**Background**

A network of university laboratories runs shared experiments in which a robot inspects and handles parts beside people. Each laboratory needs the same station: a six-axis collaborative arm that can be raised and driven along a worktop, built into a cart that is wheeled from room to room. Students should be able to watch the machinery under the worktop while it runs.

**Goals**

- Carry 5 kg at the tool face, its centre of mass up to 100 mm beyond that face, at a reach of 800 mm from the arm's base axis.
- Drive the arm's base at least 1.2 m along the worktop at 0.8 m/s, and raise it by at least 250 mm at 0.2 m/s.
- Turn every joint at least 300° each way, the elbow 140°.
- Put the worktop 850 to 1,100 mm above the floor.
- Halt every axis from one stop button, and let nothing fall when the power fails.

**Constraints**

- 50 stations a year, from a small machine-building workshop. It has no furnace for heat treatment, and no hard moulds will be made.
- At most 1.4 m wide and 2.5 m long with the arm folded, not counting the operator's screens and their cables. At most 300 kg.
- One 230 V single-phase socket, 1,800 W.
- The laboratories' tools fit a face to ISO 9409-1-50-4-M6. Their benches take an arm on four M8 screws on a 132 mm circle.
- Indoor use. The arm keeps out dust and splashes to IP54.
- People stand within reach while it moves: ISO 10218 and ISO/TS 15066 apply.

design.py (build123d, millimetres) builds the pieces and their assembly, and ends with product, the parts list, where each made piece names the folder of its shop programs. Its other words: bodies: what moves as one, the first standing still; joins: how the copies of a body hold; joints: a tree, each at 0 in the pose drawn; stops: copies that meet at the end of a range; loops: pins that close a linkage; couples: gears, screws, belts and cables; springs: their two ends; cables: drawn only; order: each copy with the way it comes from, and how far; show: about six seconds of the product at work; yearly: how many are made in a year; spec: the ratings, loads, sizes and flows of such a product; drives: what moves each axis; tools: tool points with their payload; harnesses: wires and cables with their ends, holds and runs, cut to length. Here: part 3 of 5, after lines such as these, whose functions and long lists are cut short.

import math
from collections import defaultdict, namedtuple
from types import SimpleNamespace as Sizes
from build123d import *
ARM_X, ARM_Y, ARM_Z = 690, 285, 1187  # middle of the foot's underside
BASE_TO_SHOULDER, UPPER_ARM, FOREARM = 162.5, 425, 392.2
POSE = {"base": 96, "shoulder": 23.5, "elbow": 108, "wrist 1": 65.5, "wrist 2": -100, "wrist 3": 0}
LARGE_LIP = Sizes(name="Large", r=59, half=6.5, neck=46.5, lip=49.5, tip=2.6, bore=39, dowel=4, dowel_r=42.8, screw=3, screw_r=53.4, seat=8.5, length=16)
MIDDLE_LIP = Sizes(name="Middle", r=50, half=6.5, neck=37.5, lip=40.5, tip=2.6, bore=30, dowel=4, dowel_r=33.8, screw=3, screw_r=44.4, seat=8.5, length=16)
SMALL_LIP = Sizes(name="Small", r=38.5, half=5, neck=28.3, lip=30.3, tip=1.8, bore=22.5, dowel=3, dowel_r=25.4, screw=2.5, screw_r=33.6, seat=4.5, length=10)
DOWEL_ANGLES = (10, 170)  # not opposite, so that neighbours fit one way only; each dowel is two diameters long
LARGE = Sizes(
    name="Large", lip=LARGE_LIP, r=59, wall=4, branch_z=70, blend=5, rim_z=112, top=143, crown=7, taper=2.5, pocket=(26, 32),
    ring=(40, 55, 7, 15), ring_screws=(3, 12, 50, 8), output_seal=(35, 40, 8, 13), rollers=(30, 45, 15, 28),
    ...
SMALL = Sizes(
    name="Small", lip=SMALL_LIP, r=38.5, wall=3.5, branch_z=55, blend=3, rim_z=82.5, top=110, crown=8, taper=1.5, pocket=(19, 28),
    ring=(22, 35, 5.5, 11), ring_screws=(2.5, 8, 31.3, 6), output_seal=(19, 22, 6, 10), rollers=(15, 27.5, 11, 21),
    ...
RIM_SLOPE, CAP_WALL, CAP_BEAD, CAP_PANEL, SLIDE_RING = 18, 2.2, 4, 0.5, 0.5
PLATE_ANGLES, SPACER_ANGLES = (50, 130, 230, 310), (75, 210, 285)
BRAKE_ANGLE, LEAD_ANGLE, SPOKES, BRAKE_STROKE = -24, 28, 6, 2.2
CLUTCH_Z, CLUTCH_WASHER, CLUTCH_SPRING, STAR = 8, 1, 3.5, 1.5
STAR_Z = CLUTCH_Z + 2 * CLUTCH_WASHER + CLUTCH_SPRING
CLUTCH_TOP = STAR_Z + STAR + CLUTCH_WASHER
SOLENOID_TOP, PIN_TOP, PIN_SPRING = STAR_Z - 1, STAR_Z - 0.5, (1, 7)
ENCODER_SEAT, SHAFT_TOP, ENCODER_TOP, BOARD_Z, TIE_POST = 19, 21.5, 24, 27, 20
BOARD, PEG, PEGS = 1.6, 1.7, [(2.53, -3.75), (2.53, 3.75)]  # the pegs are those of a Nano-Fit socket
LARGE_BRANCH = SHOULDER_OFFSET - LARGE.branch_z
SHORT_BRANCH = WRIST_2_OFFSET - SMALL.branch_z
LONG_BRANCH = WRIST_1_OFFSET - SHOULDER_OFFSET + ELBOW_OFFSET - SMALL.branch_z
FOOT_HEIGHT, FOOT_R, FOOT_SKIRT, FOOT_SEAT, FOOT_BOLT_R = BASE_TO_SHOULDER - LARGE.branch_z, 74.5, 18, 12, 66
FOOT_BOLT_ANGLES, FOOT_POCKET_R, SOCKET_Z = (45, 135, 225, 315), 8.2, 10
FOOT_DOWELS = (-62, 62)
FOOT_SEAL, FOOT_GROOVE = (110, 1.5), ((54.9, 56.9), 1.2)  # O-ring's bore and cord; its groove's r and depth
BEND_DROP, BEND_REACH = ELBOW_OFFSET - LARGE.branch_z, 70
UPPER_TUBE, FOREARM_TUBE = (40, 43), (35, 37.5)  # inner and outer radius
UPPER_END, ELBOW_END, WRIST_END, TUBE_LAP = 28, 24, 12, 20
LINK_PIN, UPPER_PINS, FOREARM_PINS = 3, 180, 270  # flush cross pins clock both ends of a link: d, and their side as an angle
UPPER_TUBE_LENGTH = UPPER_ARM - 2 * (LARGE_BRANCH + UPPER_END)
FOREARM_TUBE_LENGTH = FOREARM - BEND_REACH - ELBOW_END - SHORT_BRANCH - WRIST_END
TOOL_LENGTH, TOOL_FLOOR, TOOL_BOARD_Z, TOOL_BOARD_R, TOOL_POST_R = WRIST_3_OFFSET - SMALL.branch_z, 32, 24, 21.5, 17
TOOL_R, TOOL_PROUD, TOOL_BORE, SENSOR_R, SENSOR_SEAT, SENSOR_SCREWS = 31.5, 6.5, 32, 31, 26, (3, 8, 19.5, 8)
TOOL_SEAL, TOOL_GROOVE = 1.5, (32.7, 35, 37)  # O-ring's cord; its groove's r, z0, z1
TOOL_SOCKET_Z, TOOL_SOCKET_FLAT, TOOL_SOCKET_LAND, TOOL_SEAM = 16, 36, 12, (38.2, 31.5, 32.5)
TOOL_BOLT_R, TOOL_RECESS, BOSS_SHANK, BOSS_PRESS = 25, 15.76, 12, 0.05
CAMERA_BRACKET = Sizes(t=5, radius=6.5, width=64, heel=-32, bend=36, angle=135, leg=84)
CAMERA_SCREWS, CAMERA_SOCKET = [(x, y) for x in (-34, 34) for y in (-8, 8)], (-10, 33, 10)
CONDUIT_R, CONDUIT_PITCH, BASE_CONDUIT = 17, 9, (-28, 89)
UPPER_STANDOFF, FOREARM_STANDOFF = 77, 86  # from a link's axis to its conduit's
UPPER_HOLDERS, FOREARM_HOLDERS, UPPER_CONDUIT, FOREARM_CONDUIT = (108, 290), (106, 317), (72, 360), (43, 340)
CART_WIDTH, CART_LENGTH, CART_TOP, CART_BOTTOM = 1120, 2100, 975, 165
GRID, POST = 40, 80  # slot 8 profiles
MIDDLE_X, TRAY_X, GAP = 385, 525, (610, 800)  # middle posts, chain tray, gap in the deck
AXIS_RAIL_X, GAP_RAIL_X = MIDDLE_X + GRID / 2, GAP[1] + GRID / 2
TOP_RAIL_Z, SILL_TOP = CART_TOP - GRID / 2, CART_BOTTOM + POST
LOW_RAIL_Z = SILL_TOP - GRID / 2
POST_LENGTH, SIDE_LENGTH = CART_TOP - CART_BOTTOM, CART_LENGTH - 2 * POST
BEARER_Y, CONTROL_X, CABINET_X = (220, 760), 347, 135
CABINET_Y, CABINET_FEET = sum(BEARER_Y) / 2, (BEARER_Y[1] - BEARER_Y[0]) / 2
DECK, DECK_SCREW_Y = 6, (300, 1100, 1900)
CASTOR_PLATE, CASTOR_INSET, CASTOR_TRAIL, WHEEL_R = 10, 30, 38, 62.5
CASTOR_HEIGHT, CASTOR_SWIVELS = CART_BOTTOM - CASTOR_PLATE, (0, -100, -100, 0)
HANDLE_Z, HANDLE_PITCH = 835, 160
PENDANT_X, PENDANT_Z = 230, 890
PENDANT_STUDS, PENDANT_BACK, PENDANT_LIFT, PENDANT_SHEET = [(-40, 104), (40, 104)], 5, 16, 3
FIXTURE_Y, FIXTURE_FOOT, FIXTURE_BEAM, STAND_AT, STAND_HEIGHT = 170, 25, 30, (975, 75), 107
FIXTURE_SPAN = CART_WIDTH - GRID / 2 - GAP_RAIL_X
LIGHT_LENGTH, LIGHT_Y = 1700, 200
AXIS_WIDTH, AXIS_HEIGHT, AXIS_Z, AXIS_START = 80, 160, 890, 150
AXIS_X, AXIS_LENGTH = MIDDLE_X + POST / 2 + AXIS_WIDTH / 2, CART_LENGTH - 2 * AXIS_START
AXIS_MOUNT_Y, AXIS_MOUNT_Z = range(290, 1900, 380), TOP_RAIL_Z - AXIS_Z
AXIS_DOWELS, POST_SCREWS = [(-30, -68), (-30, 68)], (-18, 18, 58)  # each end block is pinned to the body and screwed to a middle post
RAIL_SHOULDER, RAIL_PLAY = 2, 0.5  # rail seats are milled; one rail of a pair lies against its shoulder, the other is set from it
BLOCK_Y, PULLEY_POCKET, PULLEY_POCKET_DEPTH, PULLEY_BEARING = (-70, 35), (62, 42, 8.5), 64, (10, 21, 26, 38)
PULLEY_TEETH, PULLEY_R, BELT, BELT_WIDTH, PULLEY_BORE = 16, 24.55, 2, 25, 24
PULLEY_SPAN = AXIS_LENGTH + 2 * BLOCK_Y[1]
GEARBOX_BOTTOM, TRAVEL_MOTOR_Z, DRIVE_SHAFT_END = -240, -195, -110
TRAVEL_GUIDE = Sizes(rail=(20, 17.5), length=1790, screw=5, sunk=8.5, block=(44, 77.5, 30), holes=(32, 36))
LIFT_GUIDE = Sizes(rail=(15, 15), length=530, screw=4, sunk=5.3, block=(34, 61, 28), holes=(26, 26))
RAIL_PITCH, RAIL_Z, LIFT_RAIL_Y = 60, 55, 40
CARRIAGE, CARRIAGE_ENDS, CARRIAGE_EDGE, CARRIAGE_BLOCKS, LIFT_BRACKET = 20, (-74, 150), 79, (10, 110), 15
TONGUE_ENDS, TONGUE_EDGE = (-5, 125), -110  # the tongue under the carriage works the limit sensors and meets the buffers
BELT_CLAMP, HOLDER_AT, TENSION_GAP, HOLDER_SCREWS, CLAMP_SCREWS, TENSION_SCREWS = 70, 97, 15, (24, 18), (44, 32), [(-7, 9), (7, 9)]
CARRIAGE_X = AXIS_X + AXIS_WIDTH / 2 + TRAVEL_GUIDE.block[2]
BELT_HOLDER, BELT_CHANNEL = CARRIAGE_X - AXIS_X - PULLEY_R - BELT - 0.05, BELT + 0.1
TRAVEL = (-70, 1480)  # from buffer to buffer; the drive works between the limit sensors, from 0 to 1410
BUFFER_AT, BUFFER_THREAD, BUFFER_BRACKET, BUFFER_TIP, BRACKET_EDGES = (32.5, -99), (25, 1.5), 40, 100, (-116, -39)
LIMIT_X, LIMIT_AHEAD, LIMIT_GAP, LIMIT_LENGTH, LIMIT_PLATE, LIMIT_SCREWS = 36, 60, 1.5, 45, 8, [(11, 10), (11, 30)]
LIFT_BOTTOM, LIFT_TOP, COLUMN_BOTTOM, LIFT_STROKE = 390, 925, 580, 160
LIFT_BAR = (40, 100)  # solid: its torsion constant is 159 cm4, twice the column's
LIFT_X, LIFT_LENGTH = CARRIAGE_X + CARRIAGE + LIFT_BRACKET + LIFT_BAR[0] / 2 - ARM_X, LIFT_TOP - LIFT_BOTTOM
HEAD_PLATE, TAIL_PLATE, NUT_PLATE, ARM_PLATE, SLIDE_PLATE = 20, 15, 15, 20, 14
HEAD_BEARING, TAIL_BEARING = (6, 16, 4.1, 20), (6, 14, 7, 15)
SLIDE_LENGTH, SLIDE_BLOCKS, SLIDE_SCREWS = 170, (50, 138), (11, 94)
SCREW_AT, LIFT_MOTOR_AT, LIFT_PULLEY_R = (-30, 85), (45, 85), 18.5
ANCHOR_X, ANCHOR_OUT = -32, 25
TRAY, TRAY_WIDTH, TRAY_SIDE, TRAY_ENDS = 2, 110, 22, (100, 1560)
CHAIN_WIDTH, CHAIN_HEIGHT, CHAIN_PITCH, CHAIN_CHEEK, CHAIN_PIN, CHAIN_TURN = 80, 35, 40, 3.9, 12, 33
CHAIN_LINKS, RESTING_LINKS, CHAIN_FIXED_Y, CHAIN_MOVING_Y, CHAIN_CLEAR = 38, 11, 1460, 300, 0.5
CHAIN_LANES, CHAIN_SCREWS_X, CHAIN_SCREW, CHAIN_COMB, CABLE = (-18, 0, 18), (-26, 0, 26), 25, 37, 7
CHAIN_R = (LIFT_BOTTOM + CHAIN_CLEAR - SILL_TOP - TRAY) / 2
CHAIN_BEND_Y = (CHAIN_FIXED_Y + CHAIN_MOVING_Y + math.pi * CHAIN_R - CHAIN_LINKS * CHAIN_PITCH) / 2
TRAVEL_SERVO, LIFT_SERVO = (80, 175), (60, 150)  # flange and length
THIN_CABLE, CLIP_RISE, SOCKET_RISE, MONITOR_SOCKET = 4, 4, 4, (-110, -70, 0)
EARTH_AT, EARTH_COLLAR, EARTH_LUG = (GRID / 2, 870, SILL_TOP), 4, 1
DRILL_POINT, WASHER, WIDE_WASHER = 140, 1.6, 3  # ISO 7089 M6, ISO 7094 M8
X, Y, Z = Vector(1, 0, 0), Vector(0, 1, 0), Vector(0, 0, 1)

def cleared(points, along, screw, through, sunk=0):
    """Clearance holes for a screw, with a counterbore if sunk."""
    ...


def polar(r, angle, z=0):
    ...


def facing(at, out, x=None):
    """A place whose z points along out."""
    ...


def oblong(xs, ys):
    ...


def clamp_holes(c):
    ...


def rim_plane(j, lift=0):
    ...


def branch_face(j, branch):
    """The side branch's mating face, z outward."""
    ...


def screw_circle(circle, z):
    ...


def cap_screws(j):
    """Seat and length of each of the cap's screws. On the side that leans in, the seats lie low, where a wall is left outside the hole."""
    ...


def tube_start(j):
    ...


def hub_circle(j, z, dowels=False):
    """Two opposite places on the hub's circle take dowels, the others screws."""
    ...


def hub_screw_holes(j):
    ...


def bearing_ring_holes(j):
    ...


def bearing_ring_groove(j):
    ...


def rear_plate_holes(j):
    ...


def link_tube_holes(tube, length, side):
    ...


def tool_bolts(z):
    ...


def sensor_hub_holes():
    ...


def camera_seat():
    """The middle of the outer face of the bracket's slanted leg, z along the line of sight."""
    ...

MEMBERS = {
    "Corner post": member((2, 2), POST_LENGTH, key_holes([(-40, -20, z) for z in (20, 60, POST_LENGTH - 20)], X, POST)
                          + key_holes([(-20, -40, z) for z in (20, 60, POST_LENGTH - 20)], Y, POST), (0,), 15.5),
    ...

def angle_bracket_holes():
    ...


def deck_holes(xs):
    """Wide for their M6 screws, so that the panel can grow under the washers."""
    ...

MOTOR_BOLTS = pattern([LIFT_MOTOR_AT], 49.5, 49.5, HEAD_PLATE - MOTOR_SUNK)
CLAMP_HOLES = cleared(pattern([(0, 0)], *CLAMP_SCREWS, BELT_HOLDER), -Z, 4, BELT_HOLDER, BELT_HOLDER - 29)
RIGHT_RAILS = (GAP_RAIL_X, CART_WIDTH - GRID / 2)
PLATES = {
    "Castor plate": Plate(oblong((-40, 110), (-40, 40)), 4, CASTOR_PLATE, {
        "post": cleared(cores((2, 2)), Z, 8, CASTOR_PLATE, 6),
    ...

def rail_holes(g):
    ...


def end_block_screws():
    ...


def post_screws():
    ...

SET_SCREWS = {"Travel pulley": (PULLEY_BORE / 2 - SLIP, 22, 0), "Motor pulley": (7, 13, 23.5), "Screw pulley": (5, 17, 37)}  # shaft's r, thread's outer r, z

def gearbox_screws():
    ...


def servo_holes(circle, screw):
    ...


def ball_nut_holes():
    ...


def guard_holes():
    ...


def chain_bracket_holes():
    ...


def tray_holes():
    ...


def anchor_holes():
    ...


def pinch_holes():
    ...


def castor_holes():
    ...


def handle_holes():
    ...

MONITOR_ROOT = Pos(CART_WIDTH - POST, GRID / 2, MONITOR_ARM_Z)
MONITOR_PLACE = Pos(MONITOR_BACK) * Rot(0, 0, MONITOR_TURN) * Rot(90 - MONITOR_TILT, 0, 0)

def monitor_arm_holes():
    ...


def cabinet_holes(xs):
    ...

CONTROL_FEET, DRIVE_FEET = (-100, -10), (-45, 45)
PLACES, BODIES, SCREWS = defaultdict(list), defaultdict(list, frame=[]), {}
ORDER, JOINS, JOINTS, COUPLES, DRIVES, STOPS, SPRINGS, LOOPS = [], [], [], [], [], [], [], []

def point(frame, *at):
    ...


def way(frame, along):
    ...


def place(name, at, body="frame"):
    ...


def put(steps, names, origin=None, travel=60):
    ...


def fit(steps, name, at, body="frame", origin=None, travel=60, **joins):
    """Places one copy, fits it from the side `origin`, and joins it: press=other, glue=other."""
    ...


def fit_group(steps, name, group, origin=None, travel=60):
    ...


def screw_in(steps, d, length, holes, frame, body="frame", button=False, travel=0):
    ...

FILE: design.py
def screw_on_washer(length, seat):
    """An M6 screw whose head would bear on plastic."""
    fit(ORDER, "Washer M6", seat, origin=way(seat, Z), travel=70)
    screw_in(ORDER, 6, length, cleared([Z * WASHER], -Z, 6, 0), seat, button=True, travel=70)


def lock_pulley(steps, pulley, at, body):
    shaft, _, z = SET_SCREWS[pulley]
    fit(steps, "Set screw M4x6", at * facing((0, shaft, z), Y), body, way(at, Y), 40)


def fit_bearing(steps, name, at, fixed, turning, origin, travel, housing=None, shaft=None):
    outer, inner = place(name + " outer ring", at, fixed), place(name + " inner ring", at, turning)
    put(steps, [outer, inner], origin, travel)
    JOINS.extend([ring, seat, "press"] for ring, seat in ((outer, housing), (inner, shaft)) if seat)
    return outer, inner


def hinge(name, on, moves, frame, **more):
    JOINTS.append({"name": name, "type": "hinge", "on": on, "moves": moves, "at": frame.position, "axis": way(frame, Z), **more})


def slide(name, on, moves, at, axis, ends, **more):
    JOINTS.append({"name": name, "type": "slide", "on": on, "moves": moves, "at": at, "axis": axis, "range": list(ends), **more})


def profile(name, start, along, body="frame", screwed=True):
    """A length of profile, prepared aside with its central screws; slot nuts are slid in before it is fitted."""
    at, steps = facing(start, along, Y if along == X else X), []
    copy = fit(steps, name, at, body)
    for end in (Z, -Z) if screwed else ():
        if taps := [h._replace(at=h.at - end * 4) for h in MEMBERS[name].holes if h.along == end]:
            screw_in(steps, 8, 25, taps, at, body, True)
    return Sizes(copy=copy, at=at, steps=steps, along=along, body=body, length=MEMBERS[name].length)


def in_slot(bar, name, at, out):
    copy = place(name, facing(at, out, bar.along), bar.body)
    if bar.steps[-1].get("travel") == bar.length:
        bar.steps[-1]["put"].append(copy)
    else:
        put(bar.steps, [copy], bar.along, bar.length)
    return copy


def screw_to_slot(steps, d, length, holes, frame, bar, button=False, under=0):
    for h in holes:
        in_slot(bar, f"Slot nut M{d}", point(frame, h.at + h.along * (h.depth - 0.5 + under)), way(frame, -h.along))
    screw_in(steps, d, length, holes, frame, bar.body, button)


def erect(steps, bar, origin=None, travel=60):
    fit_group(steps, bar.copy.lower().replace("-", " "), bar.steps, origin, travel)
    return bar


def lay_frame():
    left, right, front, rear = GRID / 2, CART_WIDTH - GRID / 2, GRID / 2, CART_LENGTH - GRID / 2
    sills = [erect(ORDER, profile("Sill", (POST, rear, SILL_TOP - GRID), X))]
    inner = [erect(ORDER, profile("Inner rail", (x, GRID, LOW_RAIL_Z), Y), X, CART_WIDTH - x) for x in (MIDDLE_X, TRAY_X)]
    bearers = [erect(ORDER, profile("Bearer", (GRID, y, LOW_RAIL_Z), X), -Y, y) for y in BEARER_Y[::-1]][::-1]
    sills.insert(0, erect(ORDER, profile("Sill", (POST, front, SILL_TOP - GRID), X), X, TRAY_X))
    low_left = erect(ORDER, profile("Side rail", (left, POST, LOW_RAIL_Z), Y), Y, BEARER_Y[1])
    posts = []
    for turn, (x, y) in enumerate(oblong((GRID, CART_WIDTH - GRID), (GRID, CART_LENGTH - GRID))):
        post = profile("Corner post", (x, y, CART_BOTTOM), Z, screwed=False)
        PLACES["Corner post"][-1] = post.at * Rot(0, 0, 90 * turn)
        posts.append(erect(ORDER, post, Z, 100))
    for sill, y in zip(sills, (GRID, CART_LENGTH - GRID)):
        posts.append(erect(ORDER, profile("Middle post", (MIDDLE_X, y, SILL_TOP), Z, screwed=False), Z))
        screw_in(ORDER, 8, 100, [h for h in MEMBERS["Sill"].holes if h.along == Y], sill.at)
    erect(ORDER, profile("Side rail", (right, POST, LOW_RAIL_Z), Y), Z, POST_LENGTH)
    beam = erect(ORDER, profile("Axis beam", (AXIS_RAIL_X, POST, AXIS_Z - AXIS_MOUNT_Z + GRID / 2), Y), Z, 200)
    monitor_nuts = [place("Slot nut M6", facing(point(MONITOR_ROOT, 0, 0, h.at.Z), -X, Z)) for h in monitor_arm_holes()["post"]]
    put(ORDER, monitor_nuts, Z, 260)
    tops = [erect(ORDER, profile(name, (x, POST, TOP_RAIL_Z), Y), Z) for name, x in (("Side rail", left), ("Axis rail", AXIS_RAIL_X), ("Side rail", right))]
    ladder = []
    tops.insert(2, erect(ladder, profile("Inner rail", (GAP_RAIL_X, GRID, TOP_RAIL_Z), Y)))
    for y in (front, rear):
        erect(ladder, profile("Long end rail", (MIDDLE_X + GRID, y, TOP_RAIL_Z), X), -X, 300)
    for k, post in enumerate(posts[:4]):
        lay_castor(f"castor {k + 1}", post.at * Pos(0, 0, -CASTOR_PLATE) * Rot(0, 0, 180 * (k in (1, 2))), CASTOR_SWIVELS[k])
    return Sizes(posts=posts, tops=tops, beam=beam, inner=inner, bearers=bearers, low_left=low_left, ladder=ladder, sills=sills)


def lay_castor(name, plate, swivel):
    fit(ORDER, "Castor plate", plate, origin=-Z)
    screw_in(ORDER, 8, 16, PLATES["Castor plate"].holes["post"], plate, button=True)
    top = plate * Pos(CASTOR_INSET, 0)
    fork = top * Rot(0, 0, swivel)
    wheel = fork * Pos(CASTOR_TRAIL, 0, WHEEL_R - CASTOR_HEIGHT) * Rot(90, 0, 0)
    put(ORDER, [place("Castor top", top), place("Castor fork", fork, name), place("Castor wheel", wheel, name + " wheel")], -Z, 20)
    screw_in(ORDER, 8, 12, castor_holes(), top, button=True, travel=CASTOR_HEIGHT)
    hinge(name + " swivel", "frame", name, top * Pos(0, 0, -12))
    hinge(name + " wheel", name, name + " wheel", wheel)


def lay_cabinets(cart):
    tray = Pos(TRAY_X, 0, SILL_TOP)
    fit(ORDER, "Chain tray", tray, origin=Z)
    screw_to_slot(ORDER, 6, 12, tray_holes()[1:2], tray, cart.inner[1], True)
    for name, x, feet in (("Control box", CONTROL_X, CONTROL_FEET), ("Drive cabinet", CABINET_X, DRIVE_FEET)):
        at = Pos(x, CABINET_Y, SILL_TOP)
        fit(ORDER, name, at, origin=-X, travel=x + 150)
        for k, bearer in enumerate(cart.bearers):
            screw_to_slot(ORDER, 6, 12, cabinet_holes(feet)[k::2], at, bearer, True)
    for bar, at, under in ((cart.low_left, Vector(EARTH_AT), 0), (cart.inner[1], point(tray, tray_holes()[0].at), TRAY)):
        in_slot(bar, "Slot nut M6", at - Z * under, Z)
        fit(ORDER, "Earth stud", Pos(at), origin=Z)
        fit(ORDER, "Lock nut M6", Pos(at + Z * (EARTH_COLLAR + EARTH_LUG)), origin=Z)


CARRIAGE_FACE = facing((CARRIAGE_X, ARM_Y, AXIS_Z), X, Y)
DRIVE_END = Pos(AXIS_X, AXIS_START - BLOCK_Y[1], AXIS_Z)
TRAVEL_MOTOR = DRIVE_END * facing((0, BLOCK_Y[1], TRAVEL_MOTOR_Z), -Y, -X)


def lay_pulley(steps, name, at, driven):
    end, up = [], way(at, Z)
    housing = fit(end, "End block", at)
    pulley = fit(end, "Travel pulley", at, name, way(at, Y), 70)
    keyed = []
    shaft = fit(keyed, "Drive shaft" if driven else "Idler shaft", at, name)
    fit(keyed, "Pulley key", at, name, X, 10, press=shaft)
    fit_group(end, name + " shaft", keyed, up, 200)
    lock_pulley(end, "Travel pulley", at, name)
    for turn in (0, 180):
        side = at * Rot(0, turn, 0)
        fit_bearing(end, "Pulley bearing", side * Pos(0, 0, PULLEY_BEARING[2]), "frame", name, way(side, Z), 90, housing, shaft)
        fit(end, "Bore circlip", side * Pos(0, 0, PULLEY_BEARING[3]), origin=way(side, Z), travel=90, snap=housing)
        if not (driven and turn):
            fit(end, "Bore cap", side, origin=way(side, Z), travel=10, press=housing)
    for x, z in AXIS_DOWELS:
        fit(end, "Dowel 8", at * facing((x, BLOCK_Y[1] - 8, z), Y), origin=way(at, Y), travel=20, press=housing)
    fit_group(steps, name + " end", end, way(at, -Y))
    screw_in(steps, 8, 80, end_block_screws(), at)
    hinge(name, "frame", name, at)
    return pulley, shaft


def lay_travel(cart):
    steps, clamps = [], [CARRIAGE_FACE * Pos(x, 0, -BELT_HOLDER) for x in (HOLDER_AT - BELT_CLAMP - TENSION_GAP, HOLDER_AT)]
    fit(steps, "Axis body", facing((AXIS_X, AXIS_START, AXIS_Z), Y, X))
    for z in (-RAIL_Z, RAIL_Z):
        rail = facing((AXIS_X + AXIS_WIDTH / 2, CART_LENGTH / 2, AXIS_Z + z), X, Y)
        fit(steps, "Travel rail", rail, origin=X)
        screw_in(steps, 5, 20, rail_holes(TRAVEL_GUIDE), rail)
        put(steps, [place("Travel block", CARRIAGE_FACE * Pos(x, z, -TRAVEL_GUIDE.block[2]), "carriage") for x in CARRIAGE_BLOCKS], -Y, 300)
    slide("travel", "frame", "carriage", point(CARRIAGE_FACE, 35, 0, -20), Y, TRAVEL)
    pulley, shaft = lay_pulley(steps, "drive pulley", DRIVE_END, True)
    idler, _ = lay_pulley(steps, "idler pulley", DRIVE_END * Pos(0, PULLEY_SPAN, 0) * Rot(180, 0, 0), False)
    # The belt is an open length whose ends lie in the two clamps; it is drawn as a closed loop
    belt = place("Travel belt", DRIVE_END * Pos(0, PULLEY_SPAN / 2, 0) * Rot(0, 0, 90))
    steps.append({"put": [belt], "in_place": "threaded"})
    for name, at in zip(("Belt tensioner", "Belt holder"), clamps):  # each toothed plate is laid under its end of the belt while the clamp is open
        fit(steps, "Belt plate", at * Pos(0, 0, -BELT_CHANNEL), "carriage", Y, BELT_CLAMP)
        fit(steps, name, at, "carriage", X)
        screw_in(steps, 4, 35, CLAMP_HOLES, at, "carriage")
    screw_in(steps, 6, 90, PLATES["Belt holder"].holes["tension"], clamps[1], "carriage")
    fit(steps, "Carriage plate", CARRIAGE_FACE, "carriage", X)
    screw_in(steps, 5, 20, PLATES["Carriage plate"].holes["blocks"], CARRIAGE_FACE, "carriage")
    screw_in(steps, 6, 25, PLATES["Carriage plate"].holes["holder"], CARRIAGE_FACE, "carriage")
    fit(steps, "Gearbox key", DRIVE_END, "drive pulley", X, 10, press=shaft)
    gearmotor = [place("Travel gearbox", DRIVE_END), place("Gearbox output", DRIVE_END, "drive pulley")]
    put(steps, gearmotor, -Z)
    screw_in(steps, 6, 30, gearbox_screws(), DRIVE_END)
    for y, inward, end in ((BLOCK_Y[1], Y, TRAVEL[0]), (PULLEY_SPAN - BLOCK_Y[1] + BUFFER_BRACKET, -Y, TRAVEL[1])):
        at = DRIVE_END * facing((AXIS_WIDTH / 2, y, 0), -Y, X)
        fit(steps, "Buffer bracket", at, origin=X)
        screw_in(steps, 8, 30, PLATES["Buffer bracket"].holes["block"], at)
        front = inward == Y
        buffer = facing(point(at, *BUFFER_AT, BUFFER_BRACKET * front), inward, X)
        plate = facing(point(at, 0, BRACKET_EDGES[0] - LIMIT_PLATE * front, BUFFER_BRACKET * front), X.cross(inward), X)
        fit(steps, "Sensor plate", plate, origin=-Z)
        screw_in(steps, 5, 16, [h._replace(at=h.at - Y * LIMIT_PLATE) for h in PLATES["Buffer bracket"].holes["sensor"]], at)
        under = point(plate, LIMIT_X, BUFFER_TIP + LIMIT_AHEAD, LIMIT_PLATE * (not front))
        fit(steps, "Limit sensor", Pos(under.X, under.Y, AXIS_Z + TONGUE_EDGE - LIMIT_GAP), origin=-Z, travel=20)
        fit(steps, "Sensor nut", facing(under, -Z, Y), origin=-Z, travel=LIMIT_LENGTH)
        unit = [place("Travel buffer", buffer), place("Buffer knob", buffer)]
        put(steps, unit, -inward, BUFFER_TIP + 5)
        STOPS.append({"joint": "travel", "at": end, "between": ["Carriage plate-1", unit[0]]})
    fit_group(ORDER, "travel axis", steps, Z, 350)
    for bar, name in ((cart.beam, "Axis beam"), (cart.tops[1], "Axis rail")):
        holes = [h for h in MEMBERS[name].holes if h.along == X]
        put(ORDER, [place("Wide washer M8", bar.at * facing(h.at, -X)) for h in holes], -X)
        screw_in(ORDER, 8, 60, [h._replace(at=h.at - X * WIDE_WASHER) for h in holes], bar.at)
    for at, post in zip(PLACES["End block"], cart.posts[4:]):
        screw_to_slot(ORDER, 8, 35, post_screws(), at, post)
    ORDER.append({"put": [place("Travel motor", TRAVEL_MOTOR)], "path": [Y * 200, X * CART_WIDTH]})
    screw_in(ORDER, 6, 20, servo_holes(63.6, 6), TRAVEL_MOTOR)
    COUPLES.append({"follows": "drive pulley", "drive": "travel", "ratio": 360 / (10 * PULLEY_TEETH), "between": [pulley, "Belt plate-1"], "belt": belt})
    COUPLES.append({"follows": "idler pulley", "drive": "drive pulley", "between": [idler, pulley], "belt": belt})
    # 2.4 N m x 5 x 0.94 on a pitch radius of 25.5 mm. The drive is set to this force and to 0.8 m/s, since the motor's peak of 1300 N
    # would make the arm's joints give way; without power the brake's 3.2 N m stop the carriage from 0.8 m/s in 29 mm
    DRIVES.append({"joint": "travel", "by": gearmotor, "rated": 440, "peak": 440, "speed": 800, "brake": True})


LIFT_HEAD = Pos(ARM_X, ARM_Y, LIFT_TOP)
LIFT_MOTOR = LIFT_HEAD * Pos(*LIFT_MOTOR_AT)


def lay_lift():
    steps, riding = [], []
    body, bracket, rails = Pos(ARM_X + LIFT_X, ARM_Y, LIFT_BOTTOM), CARRIAGE_FACE * Pos(0, 0, CARRIAGE), (-LIFT_RAIL_Y, LIFT_RAIL_Y)
    fit(steps, "Lift body", body, "carriage")
    fit(steps, "Lift bracket", bracket, "carriage", -X)
    screw_in(steps, 8, 25, PLATES["Lift bracket"].holes["body"], bracket, "carriage")
    for y in rails:
        rail = body * facing((LIFT_BAR[0] / 2 - RAIL_SHOULDER, y, LIFT_LENGTH / 2), X, Z)
        fit(steps, "Lift rail", rail, "carriage", X)
        screw_in(steps, 4, 20, rail_holes(LIFT_GUIDE), rail, "carriage")
    plate = facing((ARM_X - POST / 2 - SLIDE_PLATE, ARM_Y, COLUMN_BOTTOM), X, Z)
    fit(riding, "Slide plate", plate, "column")
    put(riding, [place("Lift block", plate * Pos(x, y, -LIFT_GUIDE.block[2]), "column") for x in SLIDE_BLOCKS for y in rails], -X)
    screw_in(riding, 4, 12, PLATES["Slide plate"].holes["blocks"], plate, "column")
    column = erect(riding, profile("Column", (ARM_X, ARM_Y, COLUMN_BOTTOM), Z, "column", False), X)
    screw_to_slot(riding, 8, 20, PLATES["Slide plate"].holes["column"], plate, column)
    nut_plate = column.at * Pos(0, 0, -NUT_PLATE)
    fit(riding, "Nut plate", nut_plate, "column", -Z)
    screw_in(riding, 8, 25, PLATES["Nut plate"].holes["column"], nut_plate, "column")
    fit_group(steps, "riding column", riding, -Z, 380)
    screw_at, nut_at = LIFT_HEAD * Pos(*SCREW_AT), column.at * Pos(*SCREW_AT)
    screw, nut = place("Ball screw", screw_at, "lift screw"), place("Ball nut", nut_at, "column")
    put(steps, [screw, nut], Z, 220)
    screw_in(steps, 6, 25, ball_nut_holes(), nut_at, "column")
    tail_at = Pos(ARM_X, ARM_Y, LIFT_BOTTOM - TAIL_PLATE)
    for name, at, out, length, stop in (("Lift tail plate", tail_at, -Z, 35, "Nut plate-1"), ("Lift head plate", LIFT_HEAD, Z, 30, "Slide plate-1")):
        end, spot = [], PLATES[name].holes["buffer"][0].at
        seat = fit(end, name, at, "carriage")
        buffer = fit(end, "Lift buffer", at * facing((spot.X, spot.Y, spot.Z * (out != Z)), -out), "carriage", -out, 20)
        if out == Z:
            fit_bearing(end, "Screw head bearing", screw_at * Pos(0, 0, HEAD_BEARING[2]), "carriage", "lift screw", Z, 20, seat, screw)
        else:
            fit_bearing(end, "Screw tail bearing", at * Pos(*SCREW_AT, TAIL_BEARING[2]), "carriage", "lift screw", Z, 20, shaft=screw)
        fit_group(steps, name.lower(), end, out, 270 if out == Z else 30)
        screw_in(steps, 8, length, PLATES[name].holes["body"], at, "carriage")
        STOPS.append({"joint": "lift", "at": out.Z * LIFT_STROKE, "between": [stop, buffer]})
    retainer = screw_at * Pos(0, 0, HEAD_PLATE)
    fit(steps, "Bearing retainer", retainer, "carriage", Z, 30)
    screw_in(steps, 4, 10, PLATES["Bearing retainer"].holes["head"], retainer, "carriage")
    fit(steps, "Screw lock nut", retainer, "lift screw", Z, 30)
    fit_group(ORDER, "lift", steps, X, 100)
    screw_in(ORDER, 8, 30, PLATES["Lift bracket"].holes["carriage"], bracket, "carriage")
    motor = [place("Lift motor", LIFT_MOTOR, "carriage"), place("Lift motor shaft", LIFT_MOTOR, "lift motor")]
    put(ORDER, motor, -Z, 40)
    screw_in(ORDER, 5, 30, cleared(MOTOR_BOLTS, -Z, 5, 0), LIFT_HEAD, "carriage", travel=40)
    put(ORDER, [place("Lock nut M5", LIFT_MOTOR * facing(h.at, -Z), "carriage") for h in servo_holes(49.5, 5)], -Z, LIFT_SERVO[1])
    pulleys = []
    for pulley in (("Motor pulley", LIFT_MOTOR, "lift motor"), ("Screw pulley", screw_at, "lift screw")):
        pulleys.append(fit(ORDER, *pulley, Z, 30))
        lock_pulley(ORDER, *pulley)
    belt = place("Lift belt", Pos((screw_at.position + LIFT_MOTOR.position) / 2 + Z * 37), "carriage")
    ORDER.append({"put": [belt], "in_place": "wound"})
    guard = LIFT_HEAD * Pos(0, 0, HEAD_PLATE)
    fit(ORDER, "Belt guard", guard, "carriage", Z, 40)
    screw_in(ORDER, 4, 12, guard_holes(), guard, "carriage")
    slide("lift", "carriage", "column", point(plate, SLIDE_LENGTH / 2, 0, -20), Z, (-LIFT_STROKE, LIFT_STROKE))
    hinge("lift screw", "carriage", "lift screw", screw_at * Pos(0, 0, 12))
    hinge("lift motor", "carriage", "lift motor", LIFT_MOTOR)
    COUPLES.append({"follows": "lift screw", "drive": "lift", "ratio": -36, "between": [screw, nut], "unit": True})
    COUPLES.append({"follows": "lift motor", "drive": "lift screw", "between": pulleys, "belt": belt})
    # 1.27 N m (3.8 peak) x 0.88 on a lead of 10 mm
    DRIVES.append({"joint": "lift", "by": motor, "rated": 700, "peak": 2100, "speed": 250, "brake": True})
    return column


CHAIN_PLACE = Pos(TRAY_X, CHAIN_BEND_Y, SILL_TOP + TRAY + CHAIN_HEIGHT / 2 + CHAIN_R)
CHAIN_FIXED, CHAIN_MOVING = Pos(TRAY_X, CHAIN_FIXED_Y, SILL_TOP + TRAY), Pos(TRAY_X, CHAIN_MOVING_Y, LIFT_BOTTOM)
PENDANT_PLACE = facing((PENDANT_X, -PENDANT_SHEET, PENDANT_Z), -Y, X)
LIGHTS = [Pos(GRID / 2, LIGHT_Y, CART_TOP - GRID), Pos(AXIS_RAIL_X, LIGHT_Y, AXIS_Z - AXIS_MOUNT_Z - GRID / 2)]


def chain_path(s):
    """The chain's U as (toward the front, up), s along it from the foot of its bend."""
    turn = min(max(s / CHAIN_R, 0), math.pi)
    return complex(CHAIN_R * math.sin(turn) - abs(s - turn * CHAIN_R), -CHAIN_R * math.cos(turn))

def chain_bends(travel):
    """The angle at each link's eyes, with all pins on the U and the last one at the carriage."""
    start = CHAIN_BEND_Y + travel / 2 - CHAIN_FIXED_Y
    for _ in range(6):
        s, pins = start, [chain_path(start)]
        for _ in range(CHAIN_LINKS):
            for _ in range(6):
                s += CHAIN_PITCH - abs(chain_path(s) - pins[-1])
            pins.append(chain_path(s))
        start += (CHAIN_MOVING_Y + travel - CHAIN_FIXED_Y + (pins[-1] - pins[0]).real) / 2
    headings = [0] + [math.degrees(math.atan2(abs((b - a).imag), (b - a).real)) for a, b in zip(pins, pins[1:])]
    return [b - a for a, b in zip(headings, headings[1:])]


def lay_chain(cart):
    fit(ORDER, "Fixed chain bracket", CHAIN_FIXED, origin=Z, travel=40)
    screw_to_slot(ORDER, 6, 16, chain_bracket_holes()[1:2], CHAIN_FIXED, cart.inner[1], True, TRAY)
    ORDER[-1]["travel"] = 60
    fit(ORDER, "Moving chain bracket", CHAIN_MOVING, "carriage", Z, 40)
    screw_in(ORDER, 6, 16, chain_bracket_holes()[::2], CHAIN_MOVING, "carriage", True, 60)
    at, body = CHAIN_FIXED * Pos(0, 0, CHAIN_HEIGHT / 2) * Rot(0, 0, 180), "frame"
    for k, bend in enumerate(chain_bends(0), 1):
        at = at * Rot(bend, 0, 0)
        if k > RESTING_LINKS:  # the links before these never leave the tray, and are counted to the frame
            play = 0.5 * (k == CHAIN_LINKS)
            hinge(f"chain {k}", body, f"chain link {k}", at * Rot(0, 90, 0), range=[round(v - bend, 3) for v in (-play, CHAIN_TURN)], limp=True)
            body = f"chain link {k}"
        ORDER.append({"put": [place("Energy chain link", at, body)], "in_place": "opened"})
        at = at * Pos(0, CHAIN_PITCH, 0)
    LOOPS.append({"between": [body, "carriage"], "at": at.position, "axis": X})


def lay_fittings(cart):
    fit_group(ORDER, "deck ladder", cart.ladder, Z)
    # The short end rails cover the key holes of the long ones, so they come after them, with a bracket at the middle post
    ends = [erect(ORDER, profile("Short end rail", (POST, y, TOP_RAIL_Z), X), Z) for y in (GRID / 2, CART_LENGTH - GRID / 2)]
    for rail, post in zip(ends, cart.posts[4:]):
        at = facing((MIDDLE_X - POST / 2, rail.at.position.Y, CART_TOP - GRID), -Z, -Y)
        fit(ORDER, "Angle bracket", at, origin=-Z)
        for hole, bar in zip(angle_bracket_holes(), (post, rail)):
            screw_to_slot(ORDER, 8, 16, [hole], at, bar, True)
            ORDER[-1]["travel"] = 60
    for at, bar in zip(LIGHTS, (cart.tops[0], cart.beam)):
        fit(ORDER, "Light strip", at, origin=-Z, travel=10, glue=bar.copy)
    for post, x in ((cart.posts[0], GRID / 2), (cart.posts[4], AXIS_RAIL_X)):
        at = facing((x, 0, HANDLE_Z), -Y, Z)
        fit(ORDER, "Handle", at, origin=-Y)
        screw_to_slot(ORDER, 6, 20, handle_holes(), at, post)
    for post in cart.posts:
        fit(ORDER, "Post cap", post.at * Pos(0, 0, post.length), origin=Z, travel=15, press=post.copy)
    screen = []
    fit(screen, "Monitor arm", MONITOR_ROOT)
    fit(screen, "Monitor", MONITOR_PLACE, origin=way(MONITOR_PLACE, Z))
    screw_in(screen, 4, 10, monitor_arm_holes()["monitor"], MONITOR_ROOT)
    fit_group(ORDER, "monitor", screen, -Y, 50)
    screw_in(ORDER, 6, 20, monitor_arm_holes()["post"], MONITOR_ROOT)
    return ends[0]


def hang_pendant(rail):
    bracket, pendant = PENDANT_PLACE * Pos(0, 0, -PENDANT_SHEET), []
    hook = fit(ORDER, "Pendant bracket", bracket, origin=-Y)
    screw_to_slot(ORDER, 6, 12, PLATES["Pendant bracket"].holes["rail"], bracket, rail, True)
    put(pendant, [place(name, PENDANT_PLACE * at, "pendant") for name, at in (("Pendant", Pos()), ("Pendant screen", Pos()), ("Stop button", Pos(-26, 105, 50)))])
    studs = [place("Pendant stud", PENDANT_PLACE * Pos(x, y), "pendant") for x, y in PENDANT_STUDS]
    put(pendant, studs, Y, 20)
    fit_group(ORDER, "pendant", pendant, Z)
    slide("pendant", "frame", "pendant", point(bracket, *PENDANT_STUDS[0]), Z, (0, PENDANT_LIFT + 8), loose=True)
    STOPS.append({"joint": "pendant", "at": 0, "between": [studs[0], hook]})


def lay_deck(cart):
    deck = Pos(0, 0, CART_TOP)
    for name, bars in (("Left deck", cart.tops[:2]), ("Right deck", cart.tops[2:])):
        fit(ORDER, name, deck, origin=Z, travel=20)
        for bar in bars:
            for hole in deck_holes([bar.at.position.X]):
                in_slot(bar, "Slot nut M6", point(deck, hole.at - Z * DECK), Z)
                screw_on_washer(16, deck * Pos(hole.at))
    beam = Pos(GAP_RAIL_X + FIXTURE_SPAN / 2, FIXTURE_Y, CART_TOP + DECK + FIXTURE_FOOT)
    put(ORDER, [place("Fixture foot", Pos(x, FIXTURE_Y, CART_TOP + DECK)) for x in RIGHT_RAILS], Z)
    fit(ORDER, "Fixture beam", beam, origin=Z)
    for hole, bar in zip(PLATES["Fixture beam"].holes["feet"], cart.tops[2:]):
        screw_to_slot(ORDER, 6, 65, [hole], beam, bar, under=FIXTURE_FOOT + DECK)
    for hole in PLATES["Fixture beam"].holes["jaws"][::2]:
        jaw = beam * Pos(hole.at + X * 20)
        fit(ORDER, "Fixture jaw", jaw, origin=Z)
        screw_in(ORDER, 6, 16, PLATES["Fixture jaw"].holes["beam"], jaw)
    stop = beam * facing(PLATES["Fixture beam"].holes["stop"][0].at, -Y, X)
    fit(ORDER, "Fixture stop", stop, origin=-Y, travel=20)
    screw_on_washer(35, stop * Pos(0, 0, PLATES["Fixture stop"].thickness))
    at = Pos(*STAND_AT, CART_TOP + DECK)
    fit(ORDER, "Stand", at, origin=Z)
    screw_on_washer(20, at * facing(-Z * DECK, -Z))
    fit(ORDER, "Set screw M8x30", at * Pos(0, 0, STAND_HEIGHT - 12), origin=Z)
    fit(ORDER, "Cone", at * Pos(0, 0, STAND_HEIGHT), origin=Z)


# Each joint's frame lies in its output face, z toward its cap; its mate is the frame of what its output is clamped to.
FOOT_PLACE = Pos(ARM_X, ARM_Y, ARM_Z)
ANCHOR_PLACE = FOOT_PLACE * Pos(ANCHOR_X, -75, -ARM_PLATE / 2)
BASE_MATE = FOOT_PLACE * Pos(0, 0, FOOT_HEIGHT)
BASE = BASE_MATE * Rot(0, 0, POSE["base"])
SHOULDER_MATE = BASE * branch_face(LARGE, LARGE_BRANCH)
SHOULDER = SHOULDER_MATE * Rot(0, 0, 180 + POSE["shoulder"])
ELBOW = SHOULDER * Pos(UPPER_ARM, 0, 0) * Rot(0, 0, 180)
ELBOW_MATE = ELBOW * Rot(0, 0, 180 + POSE["elbow"])
WRIST_1 = ELBOW_MATE * Pos(FOREARM, 0, SMALL.branch_z - BEND_DROP) * Rot(0, 180, 0)
WRIST_1_MATE = WRIST_1 * Rot(0, 0, 180 + POSE["wrist 1"])
WRIST_2 = WRIST_1_MATE * branch_face(SMALL, LONG_BRANCH).inverse()
WRIST_2_MATE = WRIST_2 * Rot(0, 0, POSE["wrist 2"])
WRIST_3 = WRIST_2_MATE * branch_face(SMALL, SHORT_BRANCH).inverse()
WRIST_3_MATE = WRIST_3 * Rot(0, 0, POSE["wrist 3"])
TOOL = WRIST_3_MATE * Rot(0, 180, 0)
TOOL_FACE = TOOL * Pos(0, 0, TOOL_LENGTH)
TOOL_BOARD = TOOL * Pos(0, 0, TOOL_BOARD_Z) * Rot(0, 180, 0)
CAMERA = TOOL_FACE * camera_seat()
UPPER_LINE = SHOULDER * branch_face(LARGE, 0)
FOREARM_LINE = ELBOW_MATE * Pos(0, 0, -BEND_DROP) * Rot(0, 90, 0)
UPPER_WAY, FOREARM_WAY = UPPER_LINE * Pos(0, -UPPER_STANDOFF), FOREARM_LINE * Pos(0, -FOREARM_STANDOFF)
MODULES = []
# The bus through each joint's tube: its grommet, the bundle's diameter, power and data wires, and amps
TRUNK = Sizes(grommet="Trunk grommet", d=4.9, power="AWG18 silicone", data="AWG22 silicone", amps=10)
FOREARM_BUS, WRIST_BUS = (Sizes(grommet=name + " grommet", d=3.1, power="AWG22 flex", data="AWG26 flex", amps=5) for name in ("Elbow", "Wrist"))
TOOL_BUS = Sizes(grommet="Tool grommet", d=2.1, power="AWG26 flex", data="AWG28 flex", amps=0.4)
BUSES = dict(zip(POSE, (TRUNK, TRUNK, FOREARM_BUS, WRIST_BUS, WRIST_BUS, TOOL_BUS)))


def lay_joint(name, j, kind, at, mate, case, output):
    """Builds one joint aside. `case` is the body of its housing, `output` the body that its flange is clamped to."""
    steps, size, rotor, up, far = [], j.name + " ", name + " rotor", way(at, Z), j.top
    housing = fit(steps, kind, at, case)
    fit(steps, size + "shaft seal", at, case, up, far, press=housing)
    stator = fit(steps, size + "stator", at, case, up, far, glue=housing)
    spindle = []
    shaft = fit(spindle, size + "motor shaft", at, rotor)
    magnets = fit(spindle, size + "rotor", at, rotor, up, glue=shaft)
    for z, side in ((j.bearing[2], -up), (j.plate[2], up)):
        fit_bearing(spindle, size + "rotor bearing", at * Pos(0, 0, z), case, rotor, side, 40, shaft=shaft)
    fit_group(steps, rotor, spindle, up, far)
    fit(steps, size + "wave washer", at, case, up)
    cover = fit(steps, size + "rear plate", at, case, up)
    screw_in(steps, j.screw, 10, rear_plate_holes(j)[:4], at, case)
    plate = at * Pos(0, 0, j.plate[3])
    fit(steps, size + "lead bush", plate * Pos(polar(j.lead_r, LEAD_ANGLE)), case, up, press=cover)
    post = fit(steps, "Tie post", plate * Pos(j.plate_r, 0) * Rot(0, 0, 30), case, up)
    brake = plate * Pos(polar(j.brake_r, BRAKE_ANGLE))
    solenoid, pin, spring = place("Brake solenoid", brake, case), place("Brake pin", brake, name + " brake"), place("Brake spring", brake * Pos(0, 0, PIN_SPRING[0]), case)
    put(steps, [solenoid, pin, spring], up)
    fit(steps, size + "clutch circlip", plate * Pos(0, 0, CLUTCH_Z - j.clutch_clip[2]), rotor, up, snap=shaft)
    fit(steps, size + "support washer", plate * Pos(0, 0, CLUTCH_Z), rotor, up)
    fit(steps, size + "clutch spring", plate * Pos(0, 0, CLUTCH_Z + CLUTCH_WASHER), rotor, up)
    washer = fit(steps, size + "friction washer", plate * Pos(0, 0, STAR_Z - CLUTCH_WASHER), rotor, up)
    star = fit(steps, size + "brake star", plate * Pos(0, 0, STAR_Z), name + " star", up)
    fit(steps, size + "friction washer", plate * Pos(0, 0, STAR_Z + STAR), rotor, up)
    fit(steps, size + "clutch circlip", plate * Pos(0, 0, CLUTCH_TOP), rotor, up, snap=shaft)
    fit(steps, size + "motor encoder ring", at, rotor, up, glue=shaft)
    fit(steps, size + "tail bush", at, rotor, up, press=shaft)
    generator = fit(steps, size + "wave generator", at, rotor, -up, press=shaft)
    fit(steps, size + "shaft circlip", at * Pos(0, 0, j.spline[2] - j.circlip[2]), rotor, -up, snap=shaft)
    fit(steps, size + "circular spline", at, case, -up)
    screw_in(steps, *j.spline_screws[:2], cleared(screw_circle(j.spline_screws, j.spline[2]), Z, j.screw, 0), at, case)
    front_end = []
    flange = fit(front_end, size + "output flange", mate, output)
    tube = fit(front_end, size + "cable tube", mate, output, up, 20, press=flange)
    fit(front_end, size + "tube liner", mate, output, up, far, glue=tube)
    fit(front_end, size + "bearing shim", mate, output, up, far)
    pinned = []
    cup = fit(pinned, size + "flexspline", mate, output)
    for p in hub_circle(j, j.boss[3] - j.hub_dowel[1], True):
        fit(pinned, size + "hub dowel", mate * Pos(p), output, -up, 20, press=cup)
    fit(pinned, size + "race disc", mate, output, -up, 20)
    fit_group(steps, name + " cup", pinned, -up)
    fit_bearing(steps, size + "output bearing", at, case, output, -up, 30)
    sealed = []
    ring = fit(sealed, size + "bearing ring", at, case)
    fit(sealed, size + "ring seal", at * Pos(0, 0, sum(bearing_ring_groove(j)[1:]) / 2), case, up, 10)
    fit_group(steps, name + " bearing ring", sealed, -up, 20)
    screw_in(steps, *j.ring_screws[:2], bearing_ring_holes(j), at, case)
    fit(steps, size + "output seal", at, case, -up, 20, press=ring)
    fit(steps, size + "slide ring", at * Pos(0, 0, j.ring[2] - SLIDE_RING), case, -up, 20, glue=housing)
    fit_group(steps, name + " output", front_end, -up, far)
    screw_in(steps, *j.hub_screws[:2], hub_screw_holes(j), mate, output)
    fit(steps, size + "output encoder ring", mate, output, up, glue=tube)
    put(steps, [place(size + "board spacer", plate * Pos(polar(j.spacer_r, a)) * Rot(0, 0, a + 30), case) for a in SPACER_ANGLES], up)
    board = fit(steps, size + "drive board", plate * Pos(0, 0, BOARD_Z), case, up)
    screw_in(steps, j.screw, 6, cleared([polar(j.spacer_r, a, BOARD_Z + BOARD) for a in SPACER_ANGLES], -Z, j.screw, 0), plate, case)
    grommet = fit(steps, BUSES[name].grommet, plate * Pos(0, 0, BOARD_Z + BOARD / 2), case, up, 15, snap=board)
    MODULES.append(Sizes(name=name, j=j, at=at, case=case, stator=stator, solenoid=solenoid, board=board, grommet=grommet, post=post))
    rides = name in ("base", "shoulder")  # these housings turn on their own fixed outputs
    limit = 160 if name == "elbow" else 360  # the elbow's module turns as far as the others, but the arm then folds onto itself
    hinge(name, *((output, case) if rides else (case, output)), at * Pos(0, 0, j.rollers[2] + 5), range=[-limit - POSE[name], limit - POSE[name]])
    hinge(rotor, case, rotor, at * Pos(0, 0, j.bearing[3]))
    hinge(name + " star slip", rotor, name + " star", plate * Pos(0, 0, STAR_Z + STAR / 2), holds_by=[washer, star])
    # Drawn powered; without power the spring lifts the pin between the star's spokes
    slide(name + " brake", case, name + " brake", point(brake, 0, 0, 5), up, (0, BRAKE_STROKE))
    COUPLES.append({"follows": rotor, "drive": name, "ratio": 100 if rides else -100, "between": [generator, cup], "unit": True})
    STOPS.extend({"joint": name + " brake", "at": end, "between": [pin, solenoid]} for end in (0, BRAKE_STROKE))
    SPRINGS.append({"copy": spring, "from": [case, point(brake, 0, 0, PIN_SPRING[0])], "to": [name + " brake", point(brake, 0, 0, PIN_SPRING[1])]})
    # Large: 1.7 N m x 100 x 0.77, under the gear's mean of 140 and repeated peak of 204. Wrists: the gear's mean, under its peak of 36
    rated, peak = (130, 150) if j is LARGE else (14, 28)
    DRIVES.append({"joint": name, "by": [stator, magnets], "rated": rated, "peak": peak, "speed": 180, "brake": True})
    return steps


def connect(c, at, body, name, sides, group, origin, brings_dowels=False):
    """Dowels, pressed into one side and shut in between two blind holes; the next group; two clamp halves; the flat ring."""
    dowels = [place(f"Dowel {c.dowel}", at * Pos(polar(c.dowel_r, a, -c.dowel)), body) for a in DOWEL_ANGLES]
    steps, holder, side = (group, sides[1], -origin) if brings_dowels else (ORDER, sides[0], origin)
    put(steps, dowels, side, 10)
    JOINS.extend([dowel, holder, "press"] for dowel in dowels)
    fit_group(ORDER, name, group, origin, 20)
    halves = [at * Rot(0, 0, turn) for turn in (0, 180)]
    for half in halves:
        clamp = fit(ORDER, c.name + " clamp half", half, body, way(half, Y), c.r + 5)
        JOINS.extend([clamp, side, "clamp"] for side in sides)
    for half in halves:
        screw_in(ORDER, c.screw, c.length, clamp_holes(c)[:1], half, body)
    # The ring is endless: it waits on the neighbour and is stretched over the clamp
    ORDER.append({"put": [place(c.name + " flat ring", at, body)], "in_place": "opened"})


def lay_link(steps, line, body, name, start, sizes, ends):
    """A tube bonded and pinned onto its two ends, each (name, length). Returns the far end's face."""
    along, (_, length, side) = way(line, Z), sizes
    at = line * Pos(0, 0, start + ends[0][1])
    far = at * Pos(0, 0, length + ends[1][1]) * Rot(0, 0, 2 * side) * Rot(180, 0, 0)
    first = fit(steps, ends[0][0], line * Pos(0, 0, start), body)
    link = fit(steps, name, at, body, along, 30, glue=first)
    fit(steps, ends[1][0], far, body, along, 30, glue=link)
    for hole in link_tube_holes(*sizes):
        fit(steps, f"Dowel {LINK_PIN}", at * facing(hole.at + hole.along * 0.1, hole.along), body, way(at, -hole.along), 10, press=link)
    return far


def lay_arm():
    plate = FOOT_PLACE * Pos(0, 0, -ARM_PLATE)
    seat = fit(ORDER, "Arm plate", plate, "column", Z)
    for x in FOOT_DOWELS:
        fit(ORDER, "Dowel 8", FOOT_PLACE * Pos(x, 0, -8), "column", Z, press=seat)
    screw_in(ORDER, 8, 30, PLATES["Arm plate"].holes["column"], plate, "column")
    fit(ORDER, "Foot seal", FOOT_PLACE * Pos(0, 0, FOOT_GROOVE[1] / 2), "column", Z)
    fit(ORDER, "Foot", FOOT_PLACE, "column", Z)
    screw_in(ORDER, 8, 30, cleared([polar(FOOT_BOLT_R, a, FOOT_SEAT) for a in FOOT_BOLT_ANGLES], -Z, 8, 0), FOOT_PLACE, "column")
    fit(ORDER, "Base socket", FOOT_PLACE * facing((0, 2 - FOOT_R, SOCKET_Z), -Y, X), "column", -Y, 25)
    connect(LARGE_LIP, BASE_MATE, "column", "base joint", ("Foot-1", "Large output flange-1"),
            lay_joint("base", LARGE, "Large housing", BASE, BASE_MATE, "shoulder", "column"), Z)
    connect(LARGE_LIP, SHOULDER_MATE, "shoulder", "shoulder joint", ("Large housing-1", "Large output flange-2"),
            lay_joint("shoulder", LARGE, "Large housing", SHOULDER, SHOULDER_MATE, "upper arm", "shoulder"), way(SHOULDER, Z))
    link = []
    end = lay_link(link, UPPER_LINE, "upper arm", "Upper arm tube", LARGE_BRANCH, (UPPER_TUBE, UPPER_TUBE_LENGTH, UPPER_PINS), [("Upper arm tube end", UPPER_END)] * 2)
    connect(LARGE_LIP, UPPER_LINE * Pos(0, 0, LARGE_BRANCH), "upper arm", "upper link", ("Large housing-2", "Upper arm tube end-1"), link, way(end, -Z))
    connect(LARGE_LIP, end, "upper arm", "elbow joint", ("Upper arm tube end-2", "Large housing-3"),
            lay_joint("elbow", LARGE, "Large housing", ELBOW, ELBOW_MATE, "upper arm", "forearm"), way(end, -Z), brings_dowels=True)
    connect(LARGE_LIP, ELBOW_MATE, "forearm", "elbow bend", ("Large output flange-3", "Elbow bend-1"),
            [{"put": [place("Elbow bend", ELBOW_MATE, "forearm")]}], way(ELBOW, -Z), brings_dowels=True)
    link = []
    end = lay_link(link, FOREARM_LINE, "forearm", "Forearm tube", BEND_REACH, (FOREARM_TUBE, FOREARM_TUBE_LENGTH, FOREARM_PINS),
                   [("Forearm elbow end", ELBOW_END), ("Forearm wrist end", WRIST_END)])
    connect(MIDDLE_LIP, FOREARM_LINE * Pos(0, 0, BEND_REACH), "forearm", "forearm link", ("Elbow bend-1", "Forearm elbow end-1"), link, way(end, -Z))
    connect(SMALL_LIP, end, "forearm", "wrist 1 joint", ("Forearm wrist end-1", "Small housing-1"),
            lay_joint("wrist 1", SMALL, "Small housing", WRIST_1, WRIST_1_MATE, "forearm", "wrist 1"), way(end, -Z), brings_dowels=True)
    connect(SMALL_LIP, WRIST_1_MATE, "wrist 1", "wrist 2 joint", ("Small output flange-1", "Long small housing-1"),
            lay_joint("wrist 2", SMALL, "Long small housing", WRIST_2, WRIST_2_MATE, "wrist 1", "wrist 2"), way(WRIST_1, -Z), brings_dowels=True)
    connect(SMALL_LIP, WRIST_2_MATE, "wrist 2", "wrist 3 joint", ("Small output flange-2", "Small housing-2"),
            lay_joint("wrist 3", SMALL, "Small housing", WRIST_3, WRIST_3_MATE, "wrist 2", "flange"), way(WRIST_2, -Z), brings_dowels=True)
    steps, out = [], way(TOOL, Z)
    housing, sensing = fit(steps, "Tool housing", TOOL, "flange"), []
    fit(steps, "Tool seal", TOOL * Pos(0, 0, sum(TOOL_GROOVE[1:]) / 2), "flange", out, 10)
    fit(sensing, "Tool flange", TOOL, "flange")
    fit(sensing, "Force sensor", TOOL, "flange", -out, glue=housing)
    screw_in(sensing, *SENSOR_SCREWS[:2], sensor_hub_holes(), TOOL, "flange")
    fit_group(steps, "sensing flange", sensing, out, 30)
    fit(steps, "Tool board", TOOL_BOARD, "flange", -out)
    screw_in(steps, 2.5, 6, cleared([(-TOOL_POST_R, 0, BOARD)], -Z, 2.5, 0), TOOL_BOARD, "flange")
    fit(steps, "Tool tie post", TOOL_BOARD * Pos(TOOL_POST_R, 0, BOARD) * Rot(0, 0, 30), "flange", -out)
    fit(steps, "Tool socket", TOOL * facing((0, TOOL_SOCKET_FLAT, TOOL_SOCKET_Z), Y, X), "flange", way(TOOL, Y), 20)
    connect(SMALL_LIP, WRIST_3_MATE, "flange", "tool flange", ("Small output flange-3", housing), steps, out, brings_dowels=True)
    for j, at, case in ((m.j, m.at, m.case) for m in MODULES):
        fit(ORDER, j.name + " cap gasket", at * Location(rim_plane(j)), case, way(at, Z))
        fit(ORDER, j.name + " cap", at, case, way(at, Z))
        for length in j.cap_screws:
            screw_in(ORDER, j.screw, length, cleared([seat for seat, long in cap_screws(j) if long == length], -Z, j.screw, 0), at, case)
    mount = []
    bracket = fit(mount, "Camera bracket", TOOL_FACE, "flange")
    fit(mount, "Centring boss", TOOL_FACE, "flange", -out, 15, press=bracket)
    fit(mount, "Dowel 6", TOOL_FACE * Pos(TOOL_BOLT_R, 0, CAMERA_BRACKET.t - 10), "flange", -out, 15, press=bracket)
    fit_group(ORDER, "camera mount", mount, out)
    screw_in(ORDER, 6, 12, cleared(tool_bolts(CAMERA_BRACKET.t), -Z, 6, 0), TOOL_FACE, "flange", True)
    put(ORDER, [place("Camera", CAMERA, "flange"), place("Lens hood", CAMERA, "flange")], way(CAMERA, Z))
    screw_in(ORDER, 4, 45, cleared([(x, y, 46) for x, y in CAMERA_SCREWS], -Z, 4, 46, 5), CAMERA, "flange", travel=140)
    fit(ORDER, "Conduit anchor", ANCHOR_PLACE, "column", -Y)
    screw_in(ORDER, 5, 12, anchor_holes(), ANCHOR_PLACE, "column")
    fit(ORDER, "Base conduit", ANCHOR_PLACE * Pos(0, -ANCHOR_OUT, BASE_CONDUIT[0]), "column", Z, clamp="Conduit anchor-1")
    screw_in(ORDER, 4, 16, pinch_holes()[:1], ANCHOR_PLACE, "column")
    for name, line, body, holders, start in (("Upper arm", UPPER_LINE, "upper arm", UPPER_HOLDERS, UPPER_WAY * Pos(0, 0, UPPER_CONDUIT[0])),
                                             ("Forearm", FOREARM_LINE, "forearm", FOREARM_HOLDERS, FOREARM_WAY * Pos(0, 0, FOREARM_CONDUIT[0]))):
        clips, straps = ([place(f"{name} {kind}", line * Pos(0, 0, z), body) for z in holders] for kind in ("conduit clip", "strap"))
        put(ORDER, clips, way(line, -Y), 20)
        ORDER.append({"put": straps, "in_place": "wound"})
        conduit = place(name + " conduit", start, body)
        ORDER.append({"put": [conduit], "in_place": "threaded"})
        for clip, strap in zip(clips, straps):  # the straps close by hook and loop
            JOINS.extend([[strap, name + " tube-1", "tie"], [strap, clip, "tie"], [clip, conduit, "clamp"]])


CART = lay_frame()
lay_cabinets(CART)
lay_travel(CART)
COLUMN = lay_lift()
lay_chain(CART)
FRONT_RAIL = lay_fittings(CART)
lay_deck(CART)
hang_pendant(FRONT_RAIL)
lay_arm()


# ---------------------------------------------------------------- wiring
# 230 V 10 A   mains cord -> drive cabinet (main switch, breakers) -> control box
# Earth        drive cabinet -> studs on the frame and the chain tray; the central screws' serrated heads bond profile to profile;
#              the motor cables earth both servos, and the robot cable earths the arm's foot
# 48 V 10 A    control box (electronic fuse, braking resistor from 54 V) -> robot cable -> base socket -> base, shoulder and elbow boards
#              in a row, with one RS-485 pair; their AWG18 silicone wire bears 16 A, its VH contacts 10
# 48 V 5 A     fuse on the elbow's board -> the three wrist boards (AWG22, 5 A; Nano-Fit contacts, 6 A)
# 48 V 1 A     fuse on wrist 3's board -> tool board (AWG26, 2.5 A; PH contacts, 2 A)
#              each drive board feeds its motor (9.5 A, wrists 2.5 A) and its brake solenoid (20 mA, fused 0.25 A), and reads both code rings
# 24 V 0.6 A   tool board -> tool socket -> camera, whose results come back on an RS-485 pair; 3.3 V and I2C -> force sensor
# 230 V servo  drive cabinet -> travel motor (4.2 A) and lift motor (2.6 A), each with its 24 V brake and an encoder cable
# 24 V 5 A     drive cabinet -> both limit sensors, both light strips; 20 V by USB-C -> monitor
# Stop button  two contacts -> pendant cable -> control box -> safety link -> drive cabinet. It is a stop of category 1: all eight axes
#              ramp down under power, and within 0.5 s the 48 V and the servos' torque are cut and all eight brakes are set
# Power loss   both servo brakes close. A joint whose bus falls silent or leaves 40 to 56 V shorts its motor, and drops its pin once that has slowed
# The cart's sides are open and the two axes aren't force-limited: a scanner or fence goes on the control box's safety inputs
HARNESSES = []
ROBOT_CABLE = {"kind": "3x1.5 + 2x0.34 screened blue robot cable", "d": CABLE, "cores": [
    ["+48V", "1", "1", "red 1.5 mm2", TRUNK.amps], ["GND", "2", "2", "black 1.5 mm2", TRUNK.amps], ["BUS_A", "3", "3", "white 0.34 mm2", 0.05],
    ["BUS_B", "4", "4", "blue 0.34 mm2", 0.05], ["PE", "5", "5", "green-yellow 1.5 mm2", 0]]}
TOOL_NETS = [("+24V", "5", "grey", 0.3), ("GND", "8", "red", 0.3), ("TRIGGER", "7", "blue", 0.02), ("READY", "4", "yellow", 0.02),
             ("TOOL_A", "1", "white", 0.05), ("TOOL_B", "2", "brown", 0.05)]  # pins of the M8 socket


def end(on, by, frame, at, out, **more):
    return {"on": on, "by": by, "at": point(frame, Vector(at)), "out": way(frame, out), **more}


def hold(by, frame, at, along):
    return {"by": by, "at": point(frame, Vector(at)), "along": way(frame, along)}


def clip(bar, d, at, out):
    return {"by": in_slot(bar, f"Cable clip {d}", at, out), "at": Vector(at) + out * (d / 2 + CLIP_RISE), "along": bar.along}


def lead(frame, *points):
    return [point(frame, Vector(p)) for p in points]


def harness(name, after, *route, cover=None, wires=(), cable=None):
    """The route is an end, then for each stretch its free length, its points, and the hold or end that it reaches."""
    stops = [item for item in route if isinstance(item, dict)]
    names = ["a", *(f"hold {k}" for k in range(1, len(stops) - 1)), "b"]
    runs, via = [], ["a"]
    for item in route[1:]:
        via.append(names[len(runs) + 1] if isinstance(item, dict) else item)
        if isinstance(item, dict):
            runs.append({"via": via, **({"chain": True} if item.get("by") == "Moving chain bracket-1" else {"cover": cover} if cover else {})})
            via = via[-1:]
    HARNESSES.append({"name": name, "after": after, "ends": {"a": stops[0], "b": stops[-1]}, "holds": dict(zip(names[1:-1], stops[1:-1])), "runs": runs,
                      "wires": [[net, f"a.{a}", f"b.{b}", size, amps] for net, a, b, size, amps in wires],
                      "cables": [{**cable, "from": "a", "to": "b"}] if cable else []})


def cored(kind, d, *cores):
    return {"kind": kind, "d": d, "cores": [[net, str(pin), str(pin), colour, amps] for pin, (net, colour, amps) in enumerate(cores, 1)]}


def bus_wires(bus, net="+48V"):
    return [(net, 1, 1, bus.power + " red", bus.amps), ("GND", 2, 2, bus.power + " black", bus.amps),
            ("BUS_A", 3, 3, bus.data + " white", 0.05), ("BUS_B", 4, 4, bus.data + " blue", 0.05)]


def plug_height(j):
    return j.plate[3] + BOARD_Z + BOARD + 4


def bus_plug(m, ref):
    """The contacts go into their housings after threading, and come out of them when a joint is changed."""
    return {"board": m.board, "ref": ref, "fitted_in_place": True, "keyed": "each reaches only its own socket"}


def down_the_tube(m, ref, to_grommet, onward):
    """From the plug to the grommet in the board's middle, and through the cable tube to the output face."""
    j, (x, y, _), board = m.j, m.j.plugs[ref], m.j.plate[3] + BOARD_Z + BOARD / 2
    return [bus_plug(m, ref), to_grommet, point(m.at, x / 4, y / 4, board + j.tube[1] + 0.5), hold(m.grommet, m.at, Z * board, -Z), onward,
            *lead(m.at, Z * j.bearing[2], Z * tube_start(j))]


def up_the_branch(m):
    """From the side branch's mouth to the tie post on the rear plate, and past the board's flat to J2."""
    j, beside = m.j, m.j.plate_r + 2.4 + (TRUNK if m.j is LARGE else WRIST_BUS).d / 2
    return [point(m.at, j.r - 3, 0, j.branch_z + 8), {"tie": m.post, "at": point(m.at, beside, 0, j.plate[3] + TIE_POST - 4), "along": way(m.at, Z)},
            j.leads[2], bus_plug(m, "J2")]


def loop_in_branch(m):
    """One loose turn in a short side branch, which gives the wires length to twist."""
    turn = [(1.15, 0, -0.1), (0.97, 0, -0.45), (0.88, 0.4, -0.5), (0.8, 0.65, -0.1), (0.87, 0.35, 0.3)]  # in housing radii
    return [*lead(m.at, *(Vector(p) * m.j.r + Z * m.j.branch_z for p in turn)), *up_the_branch(m)[1:]]
